We run machine-tending cells in our own plants and repair them ourselves.
We need a rack and pinion linear module: one straight, level axis, supplied without its drive, about 200 a year to order.

1. It carries 150 kg at 1 m/s, our drive included, with the centre of mass up to 200 mm above the load face.
2. Travel is 705 mm between end stops: 675 mm of work and 15 mm spare at each end. We may later want 100 mm more at the far end, without new machining.
3. Our tooling takes six M10 screws in two rows across the travel, 234 mm apart, 70 mm between screws. It can overhang, so nothing fixed may stand above the load face.
4. We fit the drive: a 750 W servo with a 10:1 reducer, up to 2,100 N at the rack. Its pinion points down: module 3, 20 teeth, left hand, 19.53° helix, 70 mm over the tips. The adapter has four M8 screws on 138 x 70 mm, the long side along the travel, centred on the shaft.
5. We also fit switches, a cable tray and bumpers (20 mm across, M6 stud, 12 mm squeeze). A full-speed, fully loaded overrun into a bumper must break nothing.
6. Our frames have a 300 mm pad and a 400 mm pad, with 800 mm open between. M12 bolts stand in two rows 240 mm apart: four a row at 80 mm on the short pad; two groups of three at 65 mm on the long one, with 80 mm between groups. Bolts may be 8 mm out lengthwise, and pads need levelling.
7. Room is 1,650 mm long, 300 wide and 200 up to the load face. Our hoist takes 150 kg.
8. The loaded base may bend 0.05 mm at most. The carriage must run straight within 0.05 mm.
9. The hall is dry. We grease without dismantling and change worn parts on site with hand tools.
10. This is a mid-priced product. The maker is a steel fabrication and machining shop, with no money for dies or moulds and no means to cut or harden gears.

## Design

**What the load and the drive do**

1. **Moving mass.** The payload and a carriage of about 14 kg make 165 kg in round figures. Peak thrust accelerates that at 2,100 / 165 = 12.7 m/s².

2. **Drive.** The pinion's pitch radius is 20 x 10 / 2π = 31.8 mm. Peak torque is 2,100 N x 0.0318 m = 67 N m, or 6.7 N m at the motor before losses. One turn moves 200 mm, so 1 m/s needs 300 rpm at the pinion and 3,000 at the motor. At that speed 750 W gives 750 N before losses, ample for rolling drag.

3. **Overrun.** The energy is ½ x 165 x 1² = 83 J. A bumper that stiffens evenly over 12 mm peaks at 2 x 83 / 0.012 = 14 kN. This sizes the stops and the guides; normal running does not.

**A base that spans 800 mm and holds threads**

4. **Box beam, not plate.** A solid plate 200 x 40 x 1,500 weighs 94 kg and brings the module to about 154 kg. Resting freely over the open 800 mm, it bends about 0.08 mm. It is too heavy for the hoist and meets the bending limit only if the frames hold its ends stiffly; a thicker plate is heavier still. A 200 x 100 tube with a 12 mm wall weighs about 74 kg with its caps. Its second moment is about 9.4 million mm⁴, so 1,620 N at mid-span bends it about 0.01 mm.

5. **Threads set the wall.** The seats are 3 mm deep and leave 9 mm of steel, over a diameter for the M6 rail screws and M8 rack screws. A 10 mm wall would leave 7 mm, too little for M8. The tube is S355.

6. **Feet.** S235 plates, 300 and 400 long, 270 wide and 20 thick, give 35 mm ledges beside the tube. Slots of 14 x 30 let an M12 bolt sit 9 mm off centre lengthwise. An M10 levelling hole lies midway between each two slots.

**Keeping two rails and a rack parallel**

7. **Milled seats, not welded strips.** Strips would add heat, distortion and height. Grooves cut after welding put all three seats in one clamping, parallel within 0.02 mm. Each rail lies against its inner shoulder, which bears 2 mm above the rail's 1 mm chamfer.

8. **Rack between the rails.** Outside the tube, rack and pinion would reach about 193 mm from the centre line, where the room allows 150. Between the rails, the pitch line is 18 mm off centre, and the thrust itself twists the carriage by only 38 N m. The teeth face sideways to meet the upright pinion. The force that parts the teeth, 2,100 x tan 20° / cos 19.53° = 810 N, presses the rack's back against its shoulder. It also pushes the carriage sideways, 193 mm from the middle blocks, which adds 156 N m, or 0.3 kN on each outer block. The helix adds 2,100 x tan 19.53° = 745 N up or down, which the rack's screws hold.

9. **Rack length and fixing.** A stock length of 1,000 mm is enough: the pinion's axis runs from 101 to 806 mm along the beam, and the rack from 37.5 to 1,037.5. Eight M8 screws clamp it. Two 8 mm dowels could take the thrust alone, at 2,100 / (2 x 50 mm²) = 21 MPa. Each stands on a step 7.5 mm below the seat, so it can't sink into the tube, and has an M5 thread for a puller.

**Guides for the overrun**

10. **Size 25 profile rails, three blocks a rail.** In an overrun the payload decelerates at 14,000 / 165 = 85 m/s². With its centre 212 mm above the strike, that is 2.7 kN m. Over the 234 mm between outer blocks it makes 11.5 kN, or 5.8 kN a block, against a rating near 36 kN at rest. Two blocks a rail at the same spread would also carry this. The middle pair is margin, and the first place to save cost.

11. **Rail joint.** Each rail is 1,150 and 340 mm, butted at 1,155. With the far stop in its first place, the last block's steel body ends at 1,145, so loaded balls stay off the joint; with the stop moved out they can cross it.

**A carriage that locates itself and lets the pinion through**

12. **Steel plate, 435 x 200.** Aluminium would save about 7 kg, 4 % of the moving mass, and give weaker threads where tooling is changed. The S235 plate is 16 mm thick over the blocks and 20 mm on a land between them. The land's back edge lies against one rail's blocks and its front edge leaves 0.5 mm to the others, so only one side locates.

13. **Window at one end.** It measures 80 x 90 and clears the 70 mm pinion by 5 mm lengthwise. The payload's holes lie beyond it, clear of the drive. The axis is laid out 32 mm from the pitch line; two M5 holes take a block that sets the mesh.

**Stops below the load face**

14. **Height against cover.** Overhanging tooling keeps the C45 stops below 173 mm, so they end at 170. The plate's end starts at 153 and meets their top 17 mm. Without the land it would meet 13.

15. **Screws.** The strike is 41.5 mm above the beam, and the screws stand 9.5 mm from the tipping edge: 14 x 41.5 / 9.5 / 2 = 31 kN each. An M10 of class 12.9 yields at 58 mm² x 1,100 MPa = 64 kN. The screws use the wall's full 12 mm.

**Bought in**

- Rails, complete guide blocks, dowels and socket screws.
- The rack, with hardened and ground teeth.

**Making 200 a year without dies**

- Beam: saw, drill the wall, weld to feet and caps, relieve at 600 °C, press straight, face the feet, mill seats, drill, tap, paint with seats and threads masked.
- Feet and caps: laser-cut. The feet's slots are milled.
- Carriage plate: laser blank, mill, tap, grind, zinc-plate.
- Stops: mill from flat bar, tumble, zinc-plate.

**Assembly**

1. Cramp the rail beside the rack to its shoulder and tighten from the middle outward; then the other rail.
2. Screw down the rack. Drill the beam through its pin holes, ream both together and fit the dowels.
3. Slide on the blocks from the near end, nipples toward that end.
4. Lower the plate, cramp its land to the locating blocks and screw that side. Run a full stroke, then screw the other.
5. Fit the stops.

**Cables and service**

There are no cables on the unit. The front wall has four M8 holes for a tray and five M6 holes for switches; the plate's front edge has four M5 holes for a flag and a chain bracket. Grease nipples face outward. To change a block, take off the plate and the near stop; it slides off over the near end, which needs 95 mm free beyond the beam.

**Check against the brief**

- 150 kg at 1 m/s: met by calculation. The motor turns at 3,000 rpm for it, and even an overrun puts only 5.8 kN on a block rated near 36 kN.
- Travel: met between bare stops, 705 mm. Bumpers that squeeze 12 mm stand taller than the 15 mm spare, so with them 675 mm of work needs the far stop's second place.
- 100 mm more: met with bumpers up to 30 mm high. The far stop's second place, 100 mm on, gives 805 mm only between bare stops, as bumpers take their height from it. A third pair of tapped holes, 60 mm beyond the second, makes up for both: 705 + 160 - 2 x 30 = 805 mm. Bumpers up to 45 mm high still leave 775 mm of work, but less spare, and at 45 mm none. The pinion's axis then reaches 966 mm at most, still on the rack. With the stop moved out, for bumpers or for more travel, the guides can cross the rail joint.
- Tooling and drive patterns: met, with M10 at 234 x 70 mm and M8 at 138 x 70. The outer M10 holes and one M8 drive hole end over guide blocks, so those screws may enter the plate by 16 mm at most.
- Nothing above the load face: met, by 3 mm.
- Overrun: to be tested. The plate covers only 13 mm of a 20 mm bumper, and the near stop's threads have just 3 mm of tube between them and the end cap. Before release, that thin edge must be worked out for the screws' 31 kN, and for a drive that still pushes, which adds 2,100 x 0.012 = 25 J. Without bumpers, the stops are meant only for a stalled drive.
- Switches, tray and bumpers: met, with threaded holes for each.
- Frame bolts and levelling: met, 9 mm of play for the 8 asked, and M10 holes to level by. The levelling screws aren't in the model yet.
- Room: met, 1,500 x 270 x 173 mm in 1,650 x 300 x 200.
- Mass: met, about 134 kg summed from the pieces, where the hoist takes 150. The specification gives the same figure to lift by.
- Bending: met, about 0.01 mm of the 0.05 allowed.
- Straight running: to be tested. The seats are parallel within 0.02 mm, but only the general tolerance keeps the locating seat straight; the beam's drawing must set a limit for that. Rail errors and uneven pads add to it.
- Dry hall: met. Rails and rack lie open and the rails' screw holes are unplugged, so it suits no dirtier place.
- Repair: greasing met, from the side. Guides met if 95 of the room's 150 mm of spare length lie at the near end. A new rack needs its pin holes reamed in place; to be tested on site.
- Maker's shop: met, with no dies and the rack bought.
- Cost: not costed. Bought parts and the shop's hours for 200 a year must be priced before release.

design.py (build123d, millimetres) builds the pieces and their assembly, and ends with product, the parts list, where each made piece names the folder of its shop programs. Its other words: bodies: what moves as one, the first standing still; joins: how the copies of a body hold; joints: a tree, each at 0 in the pose drawn; stops: copies that meet at the end of a range; order: each copy with the way it comes from, and how far; show: about six seconds of the product at work; stands: false if it is held, hung or bolted down; mounted: what a wall, door or bench holds; carries: the load of its use; yearly: how many are made in a year; spec: the ratings, loads, sizes and flows of such a product; tools: tool points with their payload; tolerances: datums, sizes and fits that matter, by piece.

FILE: design.py
"""Rack and pinion linear module, open version: a bare axis with 705 mm of stroke.

A welded box beam carries two profile rails and a helical rack. The carriage runs on six ball
guide blocks between two stops. No drive is on it yet: a reducer is bolted over the carriage's
window later, and its pinion (module 3, 20 teeth, left hand) reaches down through it to the rack.
"""
from math import cos, pi, radians, tan

from build123d import *


def row(first, pitch, count):
    """Evenly spaced places along a line."""
    return [first + k * pitch for k in range(count)]


# Metric coarse threads (ISO 261), socket screws (ISO 4762) and their holes (ISO 273)
PITCH = {2.5: 0.45, 5: 0.8, 6: 1.0, 8: 1.25, 10: 1.5}
TAP_DRILL = {5: 4.2, 6: 5.0, 8: 6.8, 10: 8.5}
HEAD_D = {6: 10, 8: 13, 10: 16}
KEY_AF = {6: 5, 8: 6, 10: 8}
DRILL_POINT, JIG_DRILL_POINT = 140, 118
EDGE = 0.5

# Beam: hollow section 200 x 100 (EN 10210), closed by two caps
LENGTH = 1500
BEAM_W, BEAM_H, BEAM_R = 200, 100, 12  # the inside corners are drawn sharp and the tube's scarfed seam flush
WALL = 12  # leaves over a diameter of thread for every screw in the top, under the seats too
CAP_T = 4
SEAT_DEPTH = 3  # takes up the tube's bow and crown, and the shoulders reach past the chamfers of rails and rack
SEAT_ROOM = 1  # a seat is this much wider than what lies in it
TRAY_M, TRAY_DOWN = 8, 43  # holes for a cable tray, below the beam's top
TRAY_X = row(215, 300, 4)
SWITCH_M, SWITCH_DOWN = 6, 14  # holes for switch mounts
SWITCH_THREAD, SWITCH_DRILLED = 7, 9
SWITCH_X = [58, 76, 457, 717, 1117]

# Feet: slots for M12 bolts, and a levelling screw's hole midway between each two
FOOT_W, FOOT_T, FOOT_R = 270, 20, 2
SHORT_FOOT_L, LONG_FOOT_L = 300, 400
SHORT_FOOT_X, LONG_FOOT_X = 0, LENGTH - LONG_FOOT_L
SLOT_L, SLOT_W, SLOT_Y = 30, 14, 120
SLOT_END = 30
SHORT_SLOT_PITCH, LONG_SLOT_PITCH = 80, 65
SHORT_FOOT_SLOTS = row(SLOT_END, SHORT_SLOT_PITCH, 4)
LONG_FOOT_SLOTS = row(SLOT_END, LONG_SLOT_PITCH, 3) + row(LONG_FOOT_L - SLOT_END, -LONG_SLOT_PITCH, 3)[::-1]
LEVEL_M = 10  # thread
BEAD_TOE, BEAD_ROOT, BEAD_H, BEAD_CROWN = 5, 4, 10, 1  # the weld along each ledge; its ripples are smoothed

# Profile rail, size 25 (ISO 12090-1), in two butted lengths
RAIL_W, RAIL_H = 23, 22
RAIL_WAIST, RAIL_TOP = 16, 17
RAIL_CHAMFER = 1  # along both edges of the foot
RAIL_LEVELS = (4.5, 8, 12.5, 16, 19)  # where foot, waist and head begin and end
RAIL_Y = 72
RAIL_PITCH, RAIL_HOLES = 60, 25
RAIL_HOLE_X = row(30, RAIL_PITCH, RAIL_HOLES)
RAIL_START, RAIL_JOINT = 5, 1155
RAIL_END = LENGTH - RAIL_START
RAIL_M, RAIL_SCREW_L = 6, 20  # length
RAIL_HOLE_D, RAIL_CBORE_D, RAIL_CBORE_H = 7, 11, 9
RAIL_G_PER_MM = 3.21

# Guide block, size 25, narrow and high (ISO 12090-1)
BLOCK_W, BLOCK_TOP, BLOCK_UNDER, BLOCK_L = 48, 40, 5.5, 58
BLOCK_CHAMFER, BLOCK_GAP = 1, 0.7
BLOCK_M, BLOCK_HOLES, BLOCK_THREAD = 6, 35, 8
RETURN_L, RETURN_W, RETURN_TOP = 10.5, 47, 38.5
WIPER_T, WIPER_GAP = 2.5, 0.1
BALL_D, BALLS, BALL_PLAY = 4, 30, 0.04
RACE_Y, RETURN_Y, RACE_Z = 10.8, 19, (13.6, 21.4)
RETAINER_W, RETAINER_T = 1.2, 0.8
LOOP_Y, LOOP_R = (RETURN_Y + RACE_Y) / 2, (RETURN_Y - RACE_Y) / 2
RACE_R = BALL_D / 2 + BALL_PLAY
PORT_M, PORT_PITCH, PORT_Z, PORT_DEPTH, STUB_L, DUCT_D = 6, 0.75, 30, 7, 8, 2  # grease port
NIPPLE_L, NIPPLE_AF, NIPPLE_REACH, NIPPLE_NECK, NIPPLE_HEAD = 14, 9, 14, 4.8, 6.5  # elbow, head to DIN 71412
WIPER_M, WIPER_SCREW_L, WIPER_THREAD, WIPER_HEAD_D, WIPER_HEAD_H = 2.5, 18, 6, 4.5, 1.8
WIPER_SCREWS = [(side * RETURN_Y, z) for side in (-1, 1) for z in (9, 33)]
BLOCK_END = BLOCK_L / 2 + RETURN_L + WIPER_T

# Stock helical rack, module 3, right hand, basic profile ISO 53 C
MODULE, HELIX, PRESSURE = 3, 19.528, 20
TEETH = 100
ROOT_R = MODULE / 4
TOOTH_PITCH = round(pi * MODULE / cos(radians(HELIX)), 3)
RACK_L, RACK_W, RACK_H = TEETH * TOOTH_PITCH, 29, 29
RACK_SLANT = RACK_H * tan(radians(HELIX))  # teeth and ends lean this far from base to top
RACK_CHAMFER = 1  # along both edges of the back
RACK_X, RACK_BACK_Y = 37.5, 44
RACK_PITCH, RACK_HOLES, RACK_HOLE_IN = 125, 8, 9
RACK_SPARE_HOLES = 3  # in the beam, for a further length of rack
RACK_HOLE_X = row(RACK_PITCH / 2, RACK_PITCH, RACK_HOLES)
RACK_M, RACK_SCREW_L = 8, 30  # length
RACK_HOLE_D, RACK_CBORE_D, RACK_CBORE_H = 10, 15, 9
DOWEL_D, DOWEL_END = 8, 35  # holes H7; the rack comes with them drilled to DOWEL_DRILL
DOWEL_DRILL, DOWEL_VENT = 7.7, 5
DOWEL_L, DOWEL_PRESS = 30, 0.01  # ISO 8735; an m6 pin is 0.006 to 0.015 over size
DOWEL_IN = 7.5  # a dowel stops on a step this deep in the beam, and can't sink into the tube
PULL_M, PULL_THREAD, PULL_DRILLED = 5, 8, 12  # a dowel's thread for the puller
DOWEL_X = [DOWEL_END, RACK_L - DOWEL_END]
RACK_HOLE_Y = RACK_BACK_Y - RACK_HOLE_IN
PINION_TEETH = 20  # the pinion that the drive face is laid out for
PINION_Y = round(RACK_BACK_Y - RACK_W + MODULE - PINION_TEETH * TOOTH_PITCH / (2 * pi))

# Carriage plate; x counts from its near end
PLATE_L, PLATE_W, PLATE_T = 435, 200, 16
PLATE_X = 424
# The land under its middle: the master rail's blocks lie against its back edge, and its ends meet stops and bumpers
LAND_H, LAND_BACK_Y = 4, RAIL_Y - BLOCK_W / 2
LAND_ROOM = 0.5  # to the second rail's blocks
LAND_FRONT_Y = LAND_ROOM - LAND_BACK_Y
WINDOW_L, WINDOW_W, WINDOW_R = 80, 90, 4.5
WINDOW_X, WINDOW_Y = 79, -18
BLOCK_PITCH = 117
BLOCK_X = row(155, BLOCK_PITCH, 3)
BLOCK_CBORE_D = 11
BLOCK_SCREW_L, BLOCK_HOLE_D, BLOCK_CBORE_H = 16, 6.6, 6.5
BLOCKS = [(x, side * RAIL_Y) for side in (1, -1) for x in BLOCK_X]
BLOCK_PATTERN = [(i * BLOCK_HOLES / 2, j * BLOCK_HOLES / 2) for i, j in ((-1, -1), (-1, 1), (1, 1), (1, -1))]
BLOCK_SCREWS = [(x + i, y + j) for x, y in BLOCKS for i, j in BLOCK_PATTERN]
DRIVE_M, DRIVE_L, DRIVE_W = 8, 138, 70  # holes for the reducer's adapter
DRIVE_HOLES = [(WINDOW_X + i * DRIVE_L / 2, PINION_Y + j * DRIVE_W / 2) for i in (-1, 1) for j in (-1, 1)]
LOAD_M, LOAD_Y = 10, 70  # holes for the payload
LOAD_X = row(184, 2 * BLOCK_PITCH, 2)
LOAD_HOLES = [(x, y) for x in LOAD_X for y in (-LOAD_Y, 0, LOAD_Y)]
SMALL_M = 5  # thread
ADJUSTER_PITCH, ADJUSTER_Y = 30, 70  # holes for a block that sets the mesh
ADJUSTER_HOLES = [(WINDOW_X + i * ADJUSTER_PITCH / 2, ADJUSTER_Y) for i in (-1, 1)]
EDGE_HOLE_X = row(207, 15, 2) + row(360, 30, 2)  # holes for a switch flag and a chain bracket
EDGE_THREAD, EDGE_DRILLED = 10, 13

# Stop block: it bears a stalled drive's thrust, and an overrun through the bumper that comes with the drive
STOP_T, STOP_W, STOP_H = 20, 60, 50
STOP_X, STOP_Y = (12, 1172), -18
STOP_M, STOP_PITCH, STOP_HOLE_D, STOP_CBORE_D = 10, 40, 11, 17.5
STOP_SCREW_L, STOP_CBORE_H = 40, 22  # the screws take the whole wall, so its threads outlast them
BUMPER_M, BUMPER_Z = 6, 36  # the plate's end, with its land, covers this hole and two thirds of a 20 mm bumper
STOP_SCREWS = [(x, STOP_Y + side * STOP_PITCH / 2) for x in STOP_X for side in (-1, 1)]
STOP_SHIFTS = (100, 160)  # to a second place for the far stop, and to a third that makes up for two bumpers 30 high
STOP_SPARES = [(x + shift, y) for shift in STOP_SHIFTS for x, y in STOP_SCREWS if x == STOP_X[1]]
DRAIN_D = 9  # below the stop screws, through tube and feet: they take the machining studs and drain the coolant
DRAIN_CBORE_D, DRAIN_CBORE_H = 15, 9  # sinks the studs' heads under the feet's soles while these are faced

# Seats in the beam's top (middle, width): each rail lies against its inner shoulder, the rack against its back one
SEATS = [
    (RAIL_Y + SEAT_ROOM / 2, RAIL_W + SEAT_ROOM),
    (RACK_BACK_Y - (RACK_W + SEAT_ROOM) / 2, RACK_W + SEAT_ROOM),
    (-RAIL_Y - SEAT_ROOM / 2, RAIL_W + SEAT_ROOM),
]
RAIL_SCREWS = [(x, side * RAIL_Y) for side in (1, -1) for x in RAIL_HOLE_X]
RACK_SCREWS = [(RACK_X + x, RACK_HOLE_Y) for x in RACK_HOLE_X]
RACK_SPARES = [(x, RACK_HOLE_Y) for x in row(RACK_SCREWS[-1][0] + RACK_PITCH, RACK_PITCH, RACK_SPARE_HOLES)]
DOWELS = [(RACK_X + x, RACK_HOLE_Y) for x in DOWEL_X]

# Heights above the floor, and the stroke
BEAM_Z = FOOT_T + BEAM_H
SEAT_Z = BEAM_Z - SEAT_DEPTH
PLATE_Z = SEAT_Z + BLOCK_TOP + PLATE_T
STROKE = [STOP_X[0] + STOP_T / 2 - PLATE_X, STOP_X[1] - STOP_T / 2 - PLATE_L - PLATE_X]
OVERRUN = 15  # left before each stop in normal running

ON_BASE = (Align.CENTER, Align.MIN)
FROM_TOP = (Align.CENTER, Align.MAX)
FROM_END = (Align.MIN, Align.CENTER)
UPWARD = (Align.CENTER, Align.CENTER, Align.MIN)
DOWNWARD = (Align.CENTER, Align.CENTER, Align.MAX)


def seat_grooves():
    """The three seats across the beam, below its top face."""
    with BuildSketch() as grooves:
        for y, width in SEATS:
            with Locations((y, 0)):
                Rectangle(width, SEAT_DEPTH, align=FROM_TOP)
    return grooves.sketch


def make_beam():
    """Origin: middle of the top edge at the module's near end."""
    with BuildPart() as beam:
        with BuildSketch(Plane.YZ.offset(CAP_T)):
            with Locations((0, -BEAM_H / 2)):
                RectangleRounded(BEAM_W, BEAM_H, BEAM_R)
                Rectangle(BEAM_W - 2 * WALL, BEAM_H - 2 * WALL, mode=Mode.SUBTRACT)
        extrude(amount=LENGTH - 2 * CAP_T)
        extrude(Plane.YZ * seat_grooves(), amount=LENGTH, mode=Mode.SUBTRACT)
        for places, d in ((RAIL_SCREWS, RAIL_M), (RACK_SCREWS + RACK_SPARES, RACK_M), (STOP_SCREWS + STOP_SPARES, STOP_M)):
            with Locations(*places):
                Hole(d / 2, 2 * WALL)
        with Locations(*DOWELS):
            Hole(DOWEL_D / 2, SEAT_DEPTH + DOWEL_IN)
        with Locations(*[(x, y, -SEAT_DEPTH - DOWEL_IN) for x, y in DOWELS]):
            CounterSinkHole(DOWEL_VENT / 2, DOWEL_DRILL / 2, WALL, JIG_DRILL_POINT)
        with Locations(*[(x, y, -BEAM_H) for x, y in STOP_SCREWS]):
            Hole(DRAIN_D / 2, 2 * WALL)
        with Locations(Plane.XZ.offset(BEAM_W / 2)):
            with Locations(*[(x, -TRAY_DOWN) for x in TRAY_X]):
                Hole(TRAY_M / 2, 2 * WALL)
            with Locations(*[(x, -SWITCH_DOWN) for x in SWITCH_X]):
                CounterBoreHole(TAP_DRILL[SWITCH_M] / 2, SWITCH_M / 2, SWITCH_THREAD, SWITCH_DRILLED)
    return beam.part


def make_end_cap():
    """Closes the tube and stands on the foot; the seats run out through it. Origin: middle of its top edge."""
    with BuildPart() as cap:
        with BuildSketch(Plane.YZ) as outline:
            Rectangle(BEAM_W, BEAM_H, align=FROM_TOP)
            fillet(outline.vertices().group_by(Axis.Y)[-1], BEAM_R)
        extrude(amount=CAP_T)
        extrude(Plane.YZ * seat_grooves(), amount=CAP_T, mode=Mode.SUBTRACT)
    return cap.part


def level_holes(slots):
    """A levelling screw's place midway between each two slots, on both ledges."""
    return [((a + b) / 2, side * SLOT_Y) for side in (-1, 1) for a, b in zip(slots, slots[1:])]


def drain_holes(start, length):
    """The beam's drain holes that lie over a foot."""
    return [(x - start, y) for x, y in STOP_SCREWS if start < x < start + length]


def foot(start, length, slots):
    """Origin: middle of the top edge at its near end."""
    with BuildPart() as plate:
        with BuildSketch():
            RectangleRounded(length, FOOT_W, FOOT_R, align=FROM_END)
            with Locations(*[(x, side * SLOT_Y) for side in (-1, 1) for x in slots]):
                SlotOverall(SLOT_L, SLOT_W, mode=Mode.SUBTRACT)
        extrude(amount=-FOOT_T)
        with Locations(*level_holes(slots)):
            Hole(LEVEL_M / 2)
        with Locations(*[Plane((x, y, -FOOT_T), z_dir=(0, 0, -1)) for x, y in drain_holes(start, length)]):
            CounterBoreHole(DRAIN_D / 2, DRAIN_CBORE_D / 2, DRAIN_CBORE_H)
    return plate.part


def make_short_foot():
    return foot(SHORT_FOOT_X, SHORT_FOOT_L, SHORT_FOOT_SLOTS)


def make_long_foot():
    return foot(LONG_FOOT_X, LONG_FOOT_L, LONG_FOOT_SLOTS)


def weld_bead(length):
    """Weld metal in the flare between the tube's corner and a foot. Origin: on the foot, below the tube's wall."""
    with BuildPart() as bead:
        with BuildSketch(Plane.YZ):
            with BuildLine():
                Polyline((0, BEAD_H), (-BEAD_ROOT, BEAD_H), (-BEAD_ROOT, 0), (BEAD_TOE, 0))
                SagittaArc((0, BEAD_H), (BEAD_TOE, 0), BEAD_CROWN)
            make_face()
            with Locations((-BEAM_R, BEAM_R)):
                Circle(BEAM_R, mode=Mode.SUBTRACT)
        extrude(amount=length / 2, both=True)
    return bead.part


def make_short_weld_bead():
    return weld_bead(SHORT_FOOT_L - CAP_T)


def make_long_weld_bead():
    return weld_bead(LONG_FOOT_L - CAP_T)


def rail_section(gap=0.0):
    """The rail with its four raceways; with a gap, the room that it needs in a block."""
    widths = (RAIL_W - 2 * RAIL_CHAMFER, RAIL_W, RAIL_W, RAIL_WAIST, RAIL_WAIST, RAIL_W, RAIL_W, RAIL_TOP)
    half = [(w / 2, z) for w, z in zip(widths, (0, RAIL_CHAMFER, *RAIL_LEVELS, RAIL_H))]
    with BuildSketch() as section:
        Polygon(*half, *[(-y, z) for y, z in reversed(half)], align=None)
        if gap:
            offset(amount=gap, kind=Kind.INTERSECTION)
        with Locations(*[(side * RACE_Y, z) for side in (-1, 1) for z in RACE_Z]):
            Circle(RACE_R - gap, mode=Mode.SUBTRACT)
    return Plane.YZ * section.sketch


def rail(start, end):
    """The length of rail between two places on the beam. Origin: middle of its foot at the near end."""
    with BuildPart() as bar:
        extrude(rail_section(), amount=end - start)
        with Locations(*[(x - start, 0, RAIL_H) for x in RAIL_HOLE_X if start < x < end]):
            CounterBoreHole(RAIL_HOLE_D / 2, RAIL_CBORE_D / 2, RAIL_CBORE_H)
        chamfer(bar.edges().filter_by(Axis.Y).group_by(Axis.Z)[-1], EDGE)
    return bar.part


def make_long_rail():
    return rail(RAIL_START, RAIL_JOINT)


def make_short_rail():
    return rail(RAIL_JOINT, RAIL_END)


def make_guide_block():
    """The block's steel body. Origin: on the rail's seat, below its middle."""
    with BuildPart() as body:
        with BuildSketch(Plane.YZ) as outline:
            with Locations((0, BLOCK_UNDER)):
                Rectangle(BLOCK_W, BLOCK_TOP - BLOCK_UNDER, align=ON_BASE)
            chamfer(outline.vertices(), BLOCK_CHAMFER)
            with Locations(*[(side * y, z) for side in (-1, 1) for y in (RACE_Y, RETURN_Y) for z in RACE_Z]):
                Circle(RACE_R, mode=Mode.SUBTRACT)
        extrude(amount=BLOCK_L / 2, both=True)
        extrude(rail_section(BLOCK_GAP), amount=BLOCK_L / 2, both=True, mode=Mode.SUBTRACT)
        with Locations(*[(x, y, BLOCK_TOP) for x, y in BLOCK_PATTERN]):
            Hole(BLOCK_M / 2, BLOCK_THREAD)
        for end in (-1, 1):
            with BuildSketch(Plane.YZ.offset(end * BLOCK_L / 2)):
                with Locations(*WIPER_SCREWS):
                    Circle(WIPER_M / 2)
            extrude(amount=-end * WIPER_THREAD, mode=Mode.SUBTRACT)
    return body.part


def block_end_section():
    """Outline of return cap and wiper, with the holes for their screws."""
    with BuildSketch() as section:
        with Locations((0, BLOCK_UNDER)):
            Rectangle(RETURN_W, RETURN_TOP - BLOCK_UNDER, align=ON_BASE)
        chamfer(section.vertices(), BLOCK_CHAMFER)
        with Locations(*WIPER_SCREWS):
            Circle(WIPER_M / 2 + WIPER_GAP, mode=Mode.SUBTRACT)
    return Plane.YZ * section.sketch


def make_return_cap():
    """Turns the balls from the raceways into the return bores, and leads the grease to them. Origin: its inner face."""
    with BuildPart() as cap:
        extrude(block_end_section(), amount=RETURN_L)
        extrude(rail_section(BLOCK_GAP), amount=RETURN_L, mode=Mode.SUBTRACT)
        with Locations(*[(0, side * LOOP_Y, z) for side in (-1, 1) for z in RACE_Z]):
            Torus(LOOP_R, RACE_R, rotation=(0, 0, 180), mode=Mode.SUBTRACT)
        with Locations(Plane.YZ.offset(RETURN_L)):
            with Locations((0, PORT_Z)):
                CounterBoreHole(DUCT_D / 2, PORT_M / 2, PORT_DEPTH)
        with BuildSketch(Plane.YZ):
            with Locations((0, RAIL_H)):
                Rectangle(PORT_M / 2, PORT_Z + DUCT_D - RAIL_H, align=ON_BASE)
        extrude(amount=DUCT_D / 2, mode=Mode.SUBTRACT)
    return cap.part


def make_wiper():
    """End seal of a block. Origin: its inner face."""
    with BuildPart() as wiper:
        extrude(block_end_section(), amount=WIPER_T)
        extrude(rail_section(WIPER_GAP), amount=WIPER_T, mode=Mode.SUBTRACT)
        with Locations(Plane.YZ):
            with Locations((0, PORT_Z)):
                Hole(PORT_M / 2)
    return wiper.part


def make_ball_circuit():
    """One endless row of balls in its retainer band. Origin: its middle."""
    with BuildSketch() as track:
        SlotCenterToCenter(BLOCK_L, 2 * LOOP_R)
    path = track.wire()
    with BuildPart() as circuit:
        with BuildSketch():
            SlotCenterToCenter(BLOCK_L, 2 * LOOP_R + RETAINER_T)
            SlotCenterToCenter(BLOCK_L, 2 * LOOP_R - RETAINER_T, mode=Mode.SUBTRACT)
        extrude(amount=RETAINER_W / 2, both=True)
        with Locations(*[Plane(path @ share, x_dir=(0, 0, 1), z_dir=path % share) for share in row(0, 1 / BALLS, BALLS)]):
            Sphere(BALL_D / 2)
    return circuit.part


def make_wiper_screw():
    """Pan head with a cross recess. Origin: under its head."""
    with BuildPart() as screw:
        Cylinder(WIPER_HEAD_D / 2, WIPER_HEAD_H, align=UPWARD)
        chamfer(screw.edges().sort_by(Axis.Z)[-1], EDGE)
        Cylinder(WIPER_M / 2, WIPER_SCREW_L, align=DOWNWARD)
        with BuildSketch(Plane.XY.offset(WIPER_HEAD_H)):
            Rectangle(WIPER_M, WIPER_M / 4)
            Rectangle(WIPER_M / 4, WIPER_M)
        extrude(amount=-WIPER_M / 2, mode=Mode.SUBTRACT)
    return screw.part


def make_grease_nipple():
    """Elbow nipple with its head toward +y, so that the gun comes in from the side. Origin: under its square."""
    rise, reach = NIPPLE_L - NIPPLE_AF / 2, NIPPLE_REACH - NIPPLE_NECK / 2
    with BuildPart() as nipple:
        Box(NIPPLE_AF, NIPPLE_AF, NIPPLE_L, align=UPWARD)
        chamfer(nipple.edges().filter_by(Axis.Z), EDGE)
        Cylinder(PORT_M / 2, STUB_L, align=DOWNWARD)
        with Locations(Plane((0, 0, rise), z_dir=(0, 1, 0))):
            Cylinder(NIPPLE_NECK / 2, reach, align=UPWARD)
            with Locations((0, 0, reach)):
                Sphere(NIPPLE_HEAD / 2)
            Cylinder(DUCT_D / 2, 2 * reach, align=UPWARD, mode=Mode.SUBTRACT)
        split(bisect_by=Plane.XZ.offset(-NIPPLE_REACH))
        with Locations((0, 0, rise + DUCT_D)):
            Cylinder(PORT_M / 4, NIPPLE_L + STUB_L, align=DOWNWARD, mode=Mode.SUBTRACT)
    return nipple.part


def make_port_plug():
    """Shuts the grease port at the block's other end. Origin: its outer face."""
    with BuildPart() as plug:
        Cylinder(PORT_M / 2, STUB_L, align=DOWNWARD)
        with BuildSketch():
            RegularPolygon(PORT_M / 4, 6, major_radius=False)
        extrude(amount=-PORT_M / 2, mode=Mode.SUBTRACT)
    return plug.part


def make_rack():
    """Teeth toward -y. Each end runs through the middle of a gap. Origin: near end of the back's lower edge."""
    flank = tan(radians(PRESSURE)) / cos(radians(HELIX))
    mouth, root = TOOTH_PITCH / 4 + MODULE * flank, TOOTH_PITCH / 4 - 1.25 * MODULE * flank
    depth = 2.25 * MODULE
    along_tooth = Vector(RACK_SLANT, 0, RACK_H)
    with BuildPart() as rack:
        with BuildSketch() as plan:
            Rectangle(RACK_L, RACK_W, align=(Align.MIN, Align.MAX))
            with Locations(*[(x, -RACK_W) for x in row(0, TOOTH_PITCH, TEETH + 1)]):
                Polygon((-mouth, 0), (mouth, 0), (root, depth), (-root, depth), align=None, mode=Mode.SUBTRACT)
            roots = plan.vertices().group_by(Axis.Y)[1].sort_by(Axis.X)
            fillet(roots[1:-1], ROOT_R)
        extrude(amount=along_tooth.length, dir=along_tooth.normalized())
        chamfer(rack.edges().filter_by(Axis.X).group_by(Axis.Y)[-1], RACK_CHAMFER)
        with Locations(*[(x, -RACK_HOLE_IN, RACK_H) for x in RACK_HOLE_X]):
            CounterBoreHole(RACK_HOLE_D / 2, RACK_CBORE_D / 2, RACK_CBORE_H)
        with Locations(*[(x, -RACK_HOLE_IN, RACK_H) for x in DOWEL_X]):
            CounterSinkHole(DOWEL_D / 2, DOWEL_D / 2 + EDGE, counter_sink_angle=90)
    return rack.part


def block_seat(shoulder, side):
    """The rebate for one rail's blocks, from the land's edge out to that side of the plate, chamfered at both."""
    rim, floor, land = side * PLATE_W / 2, -PLATE_T, -PLATE_T - LAND_H
    with BuildSketch(Plane.YZ) as rebate:
        Polygon((shoulder - side * EDGE, land), (rim, land), (rim, floor + EDGE), (rim - side * EDGE, floor),
                (shoulder, floor), (shoulder, land + EDGE), align=None)
    return rebate.sketch


def make_carriage_plate():
    """Origin: middle of the top edge at its near end."""
    with BuildPart() as plate:
        with BuildSketch():
            Rectangle(PLATE_L, PLATE_W, align=FROM_END)
            with Locations((WINDOW_X, WINDOW_Y)):
                RectangleRounded(WINDOW_L, WINDOW_W, WINDOW_R, mode=Mode.SUBTRACT)
        extrude(amount=-PLATE_T - LAND_H)
        chamfer(plate.faces().filter_by(Axis.Z).edges(), EDGE)
        for shoulder, side in ((LAND_BACK_Y, 1), (LAND_FRONT_Y, -1)):
            extrude(block_seat(shoulder, side), amount=PLATE_L, dir=(1, 0, 0), mode=Mode.SUBTRACT)
        with Locations(*BLOCK_SCREWS):
            CounterBoreHole(BLOCK_HOLE_D / 2, BLOCK_CBORE_D / 2, BLOCK_CBORE_H)
        for places, d in ((LOAD_HOLES, LOAD_M), (DRIVE_HOLES, DRIVE_M), (ADJUSTER_HOLES, SMALL_M)):
            with Locations(*places):
                Hole(d / 2)
        with Locations(Plane.XZ.offset(PLATE_W / 2)):
            with Locations(*[(x, -PLATE_T / 2) for x in EDGE_HOLE_X]):
                CounterBoreHole(TAP_DRILL[SMALL_M] / 2, SMALL_M / 2, EDGE_THREAD, EDGE_DRILLED)
    return plate.part


def make_stop_block():
    """The carriage plate meets its upper third; the cross hole takes a bumper's stud. Origin: middle of its base."""
    with BuildPart() as stop:
        Box(STOP_T, STOP_W, STOP_H, align=UPWARD)
        chamfer(stop.edges().filter_by(Axis.X).group_by(Axis.Z)[-1], EDGE)
        chamfer(stop.faces().filter_by(Axis.X).edges(), EDGE)
        with Locations((0, 0, STOP_H)):
            with GridLocations(0, STOP_PITCH, 1, 2):
                CounterBoreHole(STOP_HOLE_D / 2, STOP_CBORE_D / 2, STOP_CBORE_H)
        with Locations(Plane.YZ):
            with Locations((0, BUMPER_Z)):
                Hole(BUMPER_M / 2)
    return stop.part


def socket_screw(d, length):
    """ISO 4762. Origin: under its head."""
    with BuildPart() as screw:
        Cylinder(HEAD_D[d] / 2, d, align=UPWARD)
        Cylinder(d / 2, length, align=DOWNWARD)
        rims = screw.edges().filter_by(GeomType.CIRCLE).sort_by(Axis.Z)
        chamfer([rims[0], rims[-1]], EDGE)
        with BuildSketch(Plane.XY.offset(d)):
            RegularPolygon(KEY_AF[d] / 2, 6, major_radius=False)
        extrude(amount=-0.55 * d, mode=Mode.SUBTRACT)
    return screw.part


def make_rail_screw():
    return socket_screw(RAIL_M, RAIL_SCREW_L)


def make_block_screw():
    return socket_screw(BLOCK_M, BLOCK_SCREW_L)


def make_rack_screw():
    return socket_screw(RACK_M, RACK_SCREW_L)


def make_stop_screw():
    return socket_screw(STOP_M, STOP_SCREW_L)


def make_rack_dowel():
    """Pull dowel, ISO 8735. Origin: its lower end."""
    with BuildPart() as dowel:
        Cylinder((DOWEL_D + DOWEL_PRESS) / 2, DOWEL_L, align=UPWARD)
        chamfer(dowel.edges().filter_by(GeomType.CIRCLE), DOWEL_D / 10)
        with Locations((0, 0, DOWEL_L)):
            CounterBoreHole(TAP_DRILL[PULL_M] / 2, PULL_M / 2, PULL_THREAD, PULL_DRILLED)
    return dowel.part


if __name__ == "__main__":
    end_cap, stop_block = make_end_cap(), make_stop_block()
    short_bead, long_bead = make_short_weld_bead(), make_long_weld_bead()
    long_rail, short_rail = make_long_rail(), make_short_rail()
    guide_block, return_cap, wiper, ball_circuit = make_guide_block(), make_return_cap(), make_wiper(), make_ball_circuit()
    wiper_screw, grease_nipple, port_plug = make_wiper_screw(), make_grease_nipple(), make_port_plug()
    rail_screw, block_screw, rack_screw, stop_screw = make_rail_screw(), make_block_screw(), make_rack_screw(), make_stop_screw()
    rack_dowel = make_rack_dowel()

    walls = [Location((0, BEAM_W / 2, FOOT_T)), Location((0, -BEAM_W / 2, FOOT_T), (0, 0, 180))]
    blocks = [Location((PLATE_X + x, y, SEAT_Z)) for x, y in BLOCKS]
    block_ends = [block * Rot(0, 0, turn) for block in blocks for turn in (0, 180)]
    outward = (0, 90, 0)
    nipples = [block * Location((-BLOCK_END, 0, PORT_Z), (0, -90, 0 if block.position.Y > 0 else 180)) for block in blocks]

    assembly = Compound(children=[
        Location((0, 0, BEAM_Z)) * make_beam(),  # Beam-1
        *[Location((x, 0, BEAM_Z)) * end_cap for x in (0, LENGTH - CAP_T)],  # End cap
        Location((SHORT_FOOT_X, 0, FOOT_T)) * make_short_foot(),  # Short foot-1
        Location((LONG_FOOT_X, 0, FOOT_T)) * make_long_foot(),  # Long foot-1
        *[Location(((SHORT_FOOT_L + CAP_T) / 2, 0, 0)) * wall * short_bead for wall in walls],  # Short weld bead
        *[Location((LENGTH - (LONG_FOOT_L + CAP_T) / 2, 0, 0)) * wall * long_bead for wall in walls],  # Long weld bead
        *[Location((RAIL_START, side * RAIL_Y, SEAT_Z)) * long_rail for side in (1, -1)],  # Long rail
        *[Location((RAIL_JOINT, side * RAIL_Y, SEAT_Z)) * short_rail for side in (1, -1)],  # Short rail
        *[Location((x, y, SEAT_Z + RAIL_H - RAIL_CBORE_H)) * rail_screw for x, y in RAIL_SCREWS],  # Rail screw
        Location((RACK_X, RACK_BACK_Y, SEAT_Z)) * make_rack(),  # Rack-1
        *[Location((x, y, SEAT_Z + RACK_H - RACK_CBORE_H)) * rack_screw for x, y in RACK_SCREWS],  # Rack screw
        *[Location((x, y, SEAT_Z - DOWEL_IN)) * rack_dowel for x, y in DOWELS],  # Rack dowel
        *[Location((x, STOP_Y, BEAM_Z)) * stop_block for x in STOP_X],  # Stop block
        *[Location((x, y, BEAM_Z + STOP_H - STOP_CBORE_H)) * stop_screw for x, y in STOP_SCREWS],  # Stop screw
        *[block * guide_block for block in blocks],  # Guide block
        *[block * Location((0, side * LOOP_Y, z)) * ball_circuit for block in blocks for side in (-1, 1) for z in RACE_Z],  # Ball circuit
        *[end * Location((BLOCK_L / 2, 0, 0)) * return_cap for end in block_ends],  # Return cap
        *[end * Location((BLOCK_L / 2 + RETURN_L, 0, 0)) * wiper for end in block_ends],  # Wiper
        *[end * Location((BLOCK_END, y, z), outward) * wiper_screw for end in block_ends for y, z in WIPER_SCREWS],  # Wiper screw
        *[place * grease_nipple for place in nipples],  # Grease nipple
        *[end * Location((BLOCK_END, 0, PORT_Z), outward) * port_plug for end in block_ends[::2]],  # Port plug
        Location((PLATE_X, 0, PLATE_Z)) * make_carriage_plate(),  # Carriage plate-1
        *[Location((PLATE_X + x, y, PLATE_Z - BLOCK_CBORE_H)) * block_screw for x, y in BLOCK_SCREWS],  # Block screw
    ])


def copies(name, count, first=1):
    return [f"{name}-{k}" for k in range(first, first + count)]


def block_parts(k):
    """The copies that make up guide block k (from 0), which is bought as one unit."""
    counts = {"Guide block": 1, "Ball circuit": 4, "Return cap": 2, "Wiper": 2, "Wiper screw": 8, "Grease nipple": 1, "Port plug": 1}
    return [copy for name, count in counts.items() for copy in copies(name, count, k * count + 1)]


def thread(male, d, start, end, pitch=None):
    return {"male": male, "d": d, "pitch": pitch or PITCH[d], "from": start, "to": end}


def from_above(names, travel=60):
    return {"put": names, "from": [0, 0, 1], "travel": travel}


CREAM = "#e4dcc3 paint"
GUIDE = "ball guide block for profile rail size 25, HGH25CA pattern, with wipers and grease nipple"
WELD_WIRE = "MAG welding wire ER70S-6, as laid"
PAYLOAD_KG = 150
LOAD_AT = [PLATE_X + sum(LOAD_X) / 2, 0, PLATE_Z]
PEAK_THRUST = 2100  # N at the rack from a 750 W servo through 10:1
CRASH_FORCE = 14000  # N at the peak, when a bumper stops 165 kg from 1 m/s in 12 mm
STRIKE_Z = (PLATE_Z - PLATE_T - LAND_H + BEAM_Z + STOP_H) / 2  # where the plate bears on a stop
SCREWS_A_SIDE = len(BLOCK_SCREWS) // 2

product = {
    "name": "Rack and pinion linear module",
    "yearly": 200,
    "pieces": {
        "Beam": {"folder": "beam", "material": "structural steel S355", "finish": CREAM, "inside": "steel"},
        "End cap": {"folder": "end_cap", "material": "mild steel S235", "finish": CREAM},
        "Short foot": {"folder": "short_foot", "material": "mild steel S235", "finish": CREAM},
        "Long foot": {"folder": "long_foot", "material": "mild steel S235", "finish": CREAM},
        "Carriage plate": {"folder": "carriage_plate", "material": "mild steel S235", "finish": "zinc steel"},
        "Stop block": {"folder": "stop_block", "material": "steel C45", "finish": "zinc steel"},
        "Short weld bead": {"bought": f"{WELD_WIRE} in a run of {SHORT_FOOT_L - CAP_T}", "material": "mild steel S235", "finish": CREAM},
        "Long weld bead": {"bought": f"{WELD_WIRE} in a run of {LONG_FOOT_L - CAP_T}", "material": "mild steel S235", "finish": CREAM},
        "Rack": {"bought": f"helical rack module {MODULE}, right hand {HELIX} deg, {RACK_W} x {RACK_H} x {RACK_L:g}, "
                           "teeth induction-hardened and ground, quality 6 (DIN 3962), with screw and pin holes",
                 "material": "steel C45", "finish": "blackened steel", "grams": 5650},
        "Long rail": {"bought": f"HGR25 profile rail size 25, {RAIL_JOINT - RAIL_START} long", "material": "bearing steel 100Cr6", "finish": "steel",
                      "grams": round(RAIL_G_PER_MM * (RAIL_JOINT - RAIL_START))},
        "Short rail": {"bought": f"HGR25 profile rail size 25, {RAIL_END - RAIL_JOINT} long", "material": "bearing steel 100Cr6", "finish": "steel",
                       "grams": round(RAIL_G_PER_MM * (RAIL_END - RAIL_JOINT))},
        "Guide block": {"bought": GUIDE, "material": "bearing steel 100Cr6", "finish": "steel", "grams": 425, "threads": [
            *[thread(False, BLOCK_M, [x, y, BLOCK_TOP], [x, y, BLOCK_TOP - BLOCK_THREAD]) for x, y in BLOCK_PATTERN],
            *[thread(False, WIPER_M, [end * BLOCK_L / 2, y, z], [end * (BLOCK_L / 2 - WIPER_THREAD), y, z]) for end in (-1, 1) for y, z in WIPER_SCREWS]]},
        "Ball circuit": {"bought": GUIDE, "material": "bearing steel 100Cr6", "finish": "chrome", "grams": 8},
        "Return cap": {"bought": GUIDE, "material": "acetal (POM)", "finish": "black plastic", "grams": 15,
                       "threads": [thread(False, PORT_M, [RETURN_L, 0, PORT_Z], [RETURN_L - PORT_DEPTH, 0, PORT_Z], PORT_PITCH)]},
        "Wiper": {"bought": GUIDE, "material": "rubber NBR", "finish": "black rubber", "grams": 3},
        "Wiper screw": {"bought": GUIDE, "material": "bolt steel 23MnB4", "finish": "blackened steel", "grams": 1,
                        "threads": [thread(True, WIPER_M, [0, 0, 0], [0, 0, -WIPER_SCREW_L])]},
        "Grease nipple": {"bought": GUIDE, "material": "free-cutting steel 11SMnPb30", "finish": "zinc steel", "grams": 4,
                          "threads": [thread(True, PORT_M, [0, 0, 0], [0, 0, -STUB_L], PORT_PITCH)]},
        "Port plug": {"bought": GUIDE, "material": "bolt steel 23MnB4", "finish": "blackened steel", "grams": 1,
                      "threads": [thread(True, PORT_M, [0, 0, 0], [0, 0, -STUB_L], PORT_PITCH)]},
        # Socket screws: class 12.9, zinc flake, set with medium thread lock and torqued
        "Rail screw": {"bought": f"ISO4762 M{RAIL_M}x{RAIL_SCREW_L}", "finish": "zinc steel"},
        "Block screw": {"bought": f"ISO4762 M{BLOCK_M}x{BLOCK_SCREW_L}", "finish": "zinc steel"},
        "Rack screw": {"bought": f"ISO4762 M{RACK_M}x{RACK_SCREW_L}", "finish": "zinc steel"},
        "Stop screw": {"bought": f"ISO4762 M{STOP_M}x{STOP_SCREW_L}", "finish": "zinc steel"},
        "Rack dowel": {"bought": f"pull dowel pin ISO 8735 {DOWEL_D} m6 x {DOWEL_L}", "material": "bearing steel 100Cr6", "finish": "steel", "grams": 10,
                       "threads": [thread(False, PULL_M, [0, 0, DOWEL_L], [0, 0, DOWEL_L - PULL_THREAD])]},
    },
    "bodies": {
        "base": ["Beam-1"],
        "carriage": ["Carriage plate-1", *copies("Block screw", len(BLOCK_SCREWS)), *[c for k in range(len(BLOCKS)) for c in block_parts(k)]],
    },
    "joins": [
        # MAG welds: flare welds along the feet; the caps' seams are dressed flush
        *[[piece, "Beam-1", "weld"] for piece in ("Short foot-1", "Long foot-1", "End cap-1", "End cap-2")],
        ["End cap-1", "Short foot-1", "weld"],
        ["End cap-2", "Long foot-1", "weld"],
        *[[bead, piece, "weld"] for kind in ("Short", "Long") for bead in copies(f"{kind} weld bead", 2) for piece in ("Beam-1", f"{kind} foot-1")],
        *[[dowel, piece, "press"] for dowel in copies("Rack dowel", len(DOWELS)) for piece in ("Rack-1", "Beam-1")],
    ],
    "joints": [{"name": "travel", "type": "slide", "on": "base", "moves": "carriage",
                "at": [PLATE_X + BLOCK_X[1], 0, SEAT_Z + sum(RACE_Z) / 2], "axis": [1, 0, 0], "range": STROKE}],
    "stops": [{"joint": "travel", "at": at, "between": ["Carriage plate-1", stop]} for at, stop in zip(STROKE, copies("Stop block", 2))],
    # A bare axis with no drives and no supply: pinion, reducer, motor, bumpers, switches, cables and guard are fitted later
    "tools": [{"on": "Carriage plate-1", "at": LOAD_AT, "payload_kg": PAYLOAD_KG}],
    "carries": [{"on": ["Carriage plate-1"], "newtons": 10 * PAYLOAD_KG}],
    "order": [
        # The frame is welded on a jig, stress-relieved, pressed straight, machined and painted before the rails go on;
        {"put": ["Short foot-1", "Long foot-1"]},
        from_above(["Beam-1"]),
        # The beads are laid in place, from the side that the torch comes from
        {"put": ["Short weld bead-1", "Long weld bead-1"], "from": [0, 1, 0], "travel": 50},
        {"put": ["Short weld bead-2", "Long weld bead-2"], "from": [0, -1, 0], "travel": 50},
        {"put": ["End cap-1"], "from": [-1, 0, 0], "travel": 30},
        {"put": ["End cap-2"], "from": [1, 0, 0], "travel": 30},
        # Rails and rack are each cramped to their shoulder and tightened from the middle outward, the master rail first
        from_above(["Long rail-1"]),
        from_above(["Short rail-1"]),
        from_above(copies("Rail screw", RAIL_HOLES)),
        from_above(["Long rail-2"]),
        from_above(["Short rail-2"]),
        from_above(copies("Rail screw", RAIL_HOLES, RAIL_HOLES + 1)),
        from_above(["Rack-1"]),
        from_above(copies("Rack screw", len(RACK_SCREWS))),
        # The beam's last step is done here: its dowel holes are drilled through the rack's, and both are reamed as one
        from_above(copies("Rack dowel", len(DOWELS))),
        # The blocks slide on from the near end, the farthest first
        *[{"put": block_parts(k), "from": [-1, 0, 0], "travel": PLATE_X + PLATE_L + BLOCK_L} for k in reversed(range(len(BLOCKS)))],
        from_above(["Carriage plate-1"]),
        # The land is cramped to the master rail's blocks and screwed down there; the other side follows after a full stroke
        from_above(copies("Block screw", SCREWS_A_SIDE)),
        from_above(copies("Block screw", SCREWS_A_SIDE, SCREWS_A_SIDE + 1)),
        from_above(copies("Stop block", 2)),
        from_above(copies("Stop screw", len(STOP_SCREWS)), 80),
    ],
    "show": [
        {"move": {"travel": STROKE[1] - OVERRUN}, "seconds": 1.1},
        {"move": {"travel": STROKE[0] + OVERRUN}, "seconds": 1.8},
        {"move": {"travel": STROKE[1] - OVERRUN}, "seconds": 1.8},
        {"move": {"travel": 0}, "seconds": 1.3},
    ],
    "tolerances": {
        # Seats and shoulders are finished with one cutter in one clamping, parallel within 0.02
        "Beam": {"general": "ISO 2768-mK",
                 "datums": [[LENGTH / 3, RAIL_Y + RAIL_W / 3, -SEAT_DEPTH], [LENGTH / 3, RAIL_Y - RAIL_W / 2, -SEAT_DEPTH / 2]],
                 "features": [{"at": [LENGTH / 3, -RAIL_Y - RAIL_W / 3, -SEAT_DEPTH], "place": 0.02},
                              {"at": [LENGTH / 3, RAIL_W / 2 - RAIL_Y, -SEAT_DEPTH / 2], "place": 0.02},
                              {"at": [LENGTH / 3, RACK_BACK_Y, -SEAT_DEPTH / 2], "place": 0.02},
                              *[{"at": [x, y, -SEAT_DEPTH - DOWEL_IN / 2], "size": "H7"} for x, y in DOWELS]]},
        "Carriage plate": {"general": "ISO 2768-mK",
                           "datums": [[BLOCK_X[1], RAIL_Y, -PLATE_T], [BLOCK_X[1], LAND_BACK_Y, -PLATE_T - LAND_H / 2]],
                           "features": [{"at": [BLOCK_X[1], -RAIL_Y, -PLATE_T], "place": 0.02}]},
        "together": [["Rack", "Beam"]],
    },
    "spec": {
        "size": [LENGTH, FOOT_W, PLATE_Z],
        "grams": 134000,
        "loads": [
            {"on": "Carriage plate-1", "newtons": 10 * PAYLOAD_KG, "way": [0, 0, -1], "at": LOAD_AT},
            {"on": "Rack-1", "newtons": PEAK_THRUST, "way": [1, 0, 0], "at": [PLATE_X + WINDOW_X, RACK_BACK_Y - RACK_W + MODULE, SEAT_Z + RACK_H / 2]},
            *[{"on": stop, "newtons": CRASH_FORCE, "way": [way, 0, 0], "at": [x - way * STOP_T / 2, STOP_Y, STRIKE_Z]}
              for stop, x, way in zip(copies("Stop block", 2), STOP_X, (-1, 1))],
        ],
    },
    "stands": False,
    "mounted": ["Short foot-1", "Long foot-1"],
}
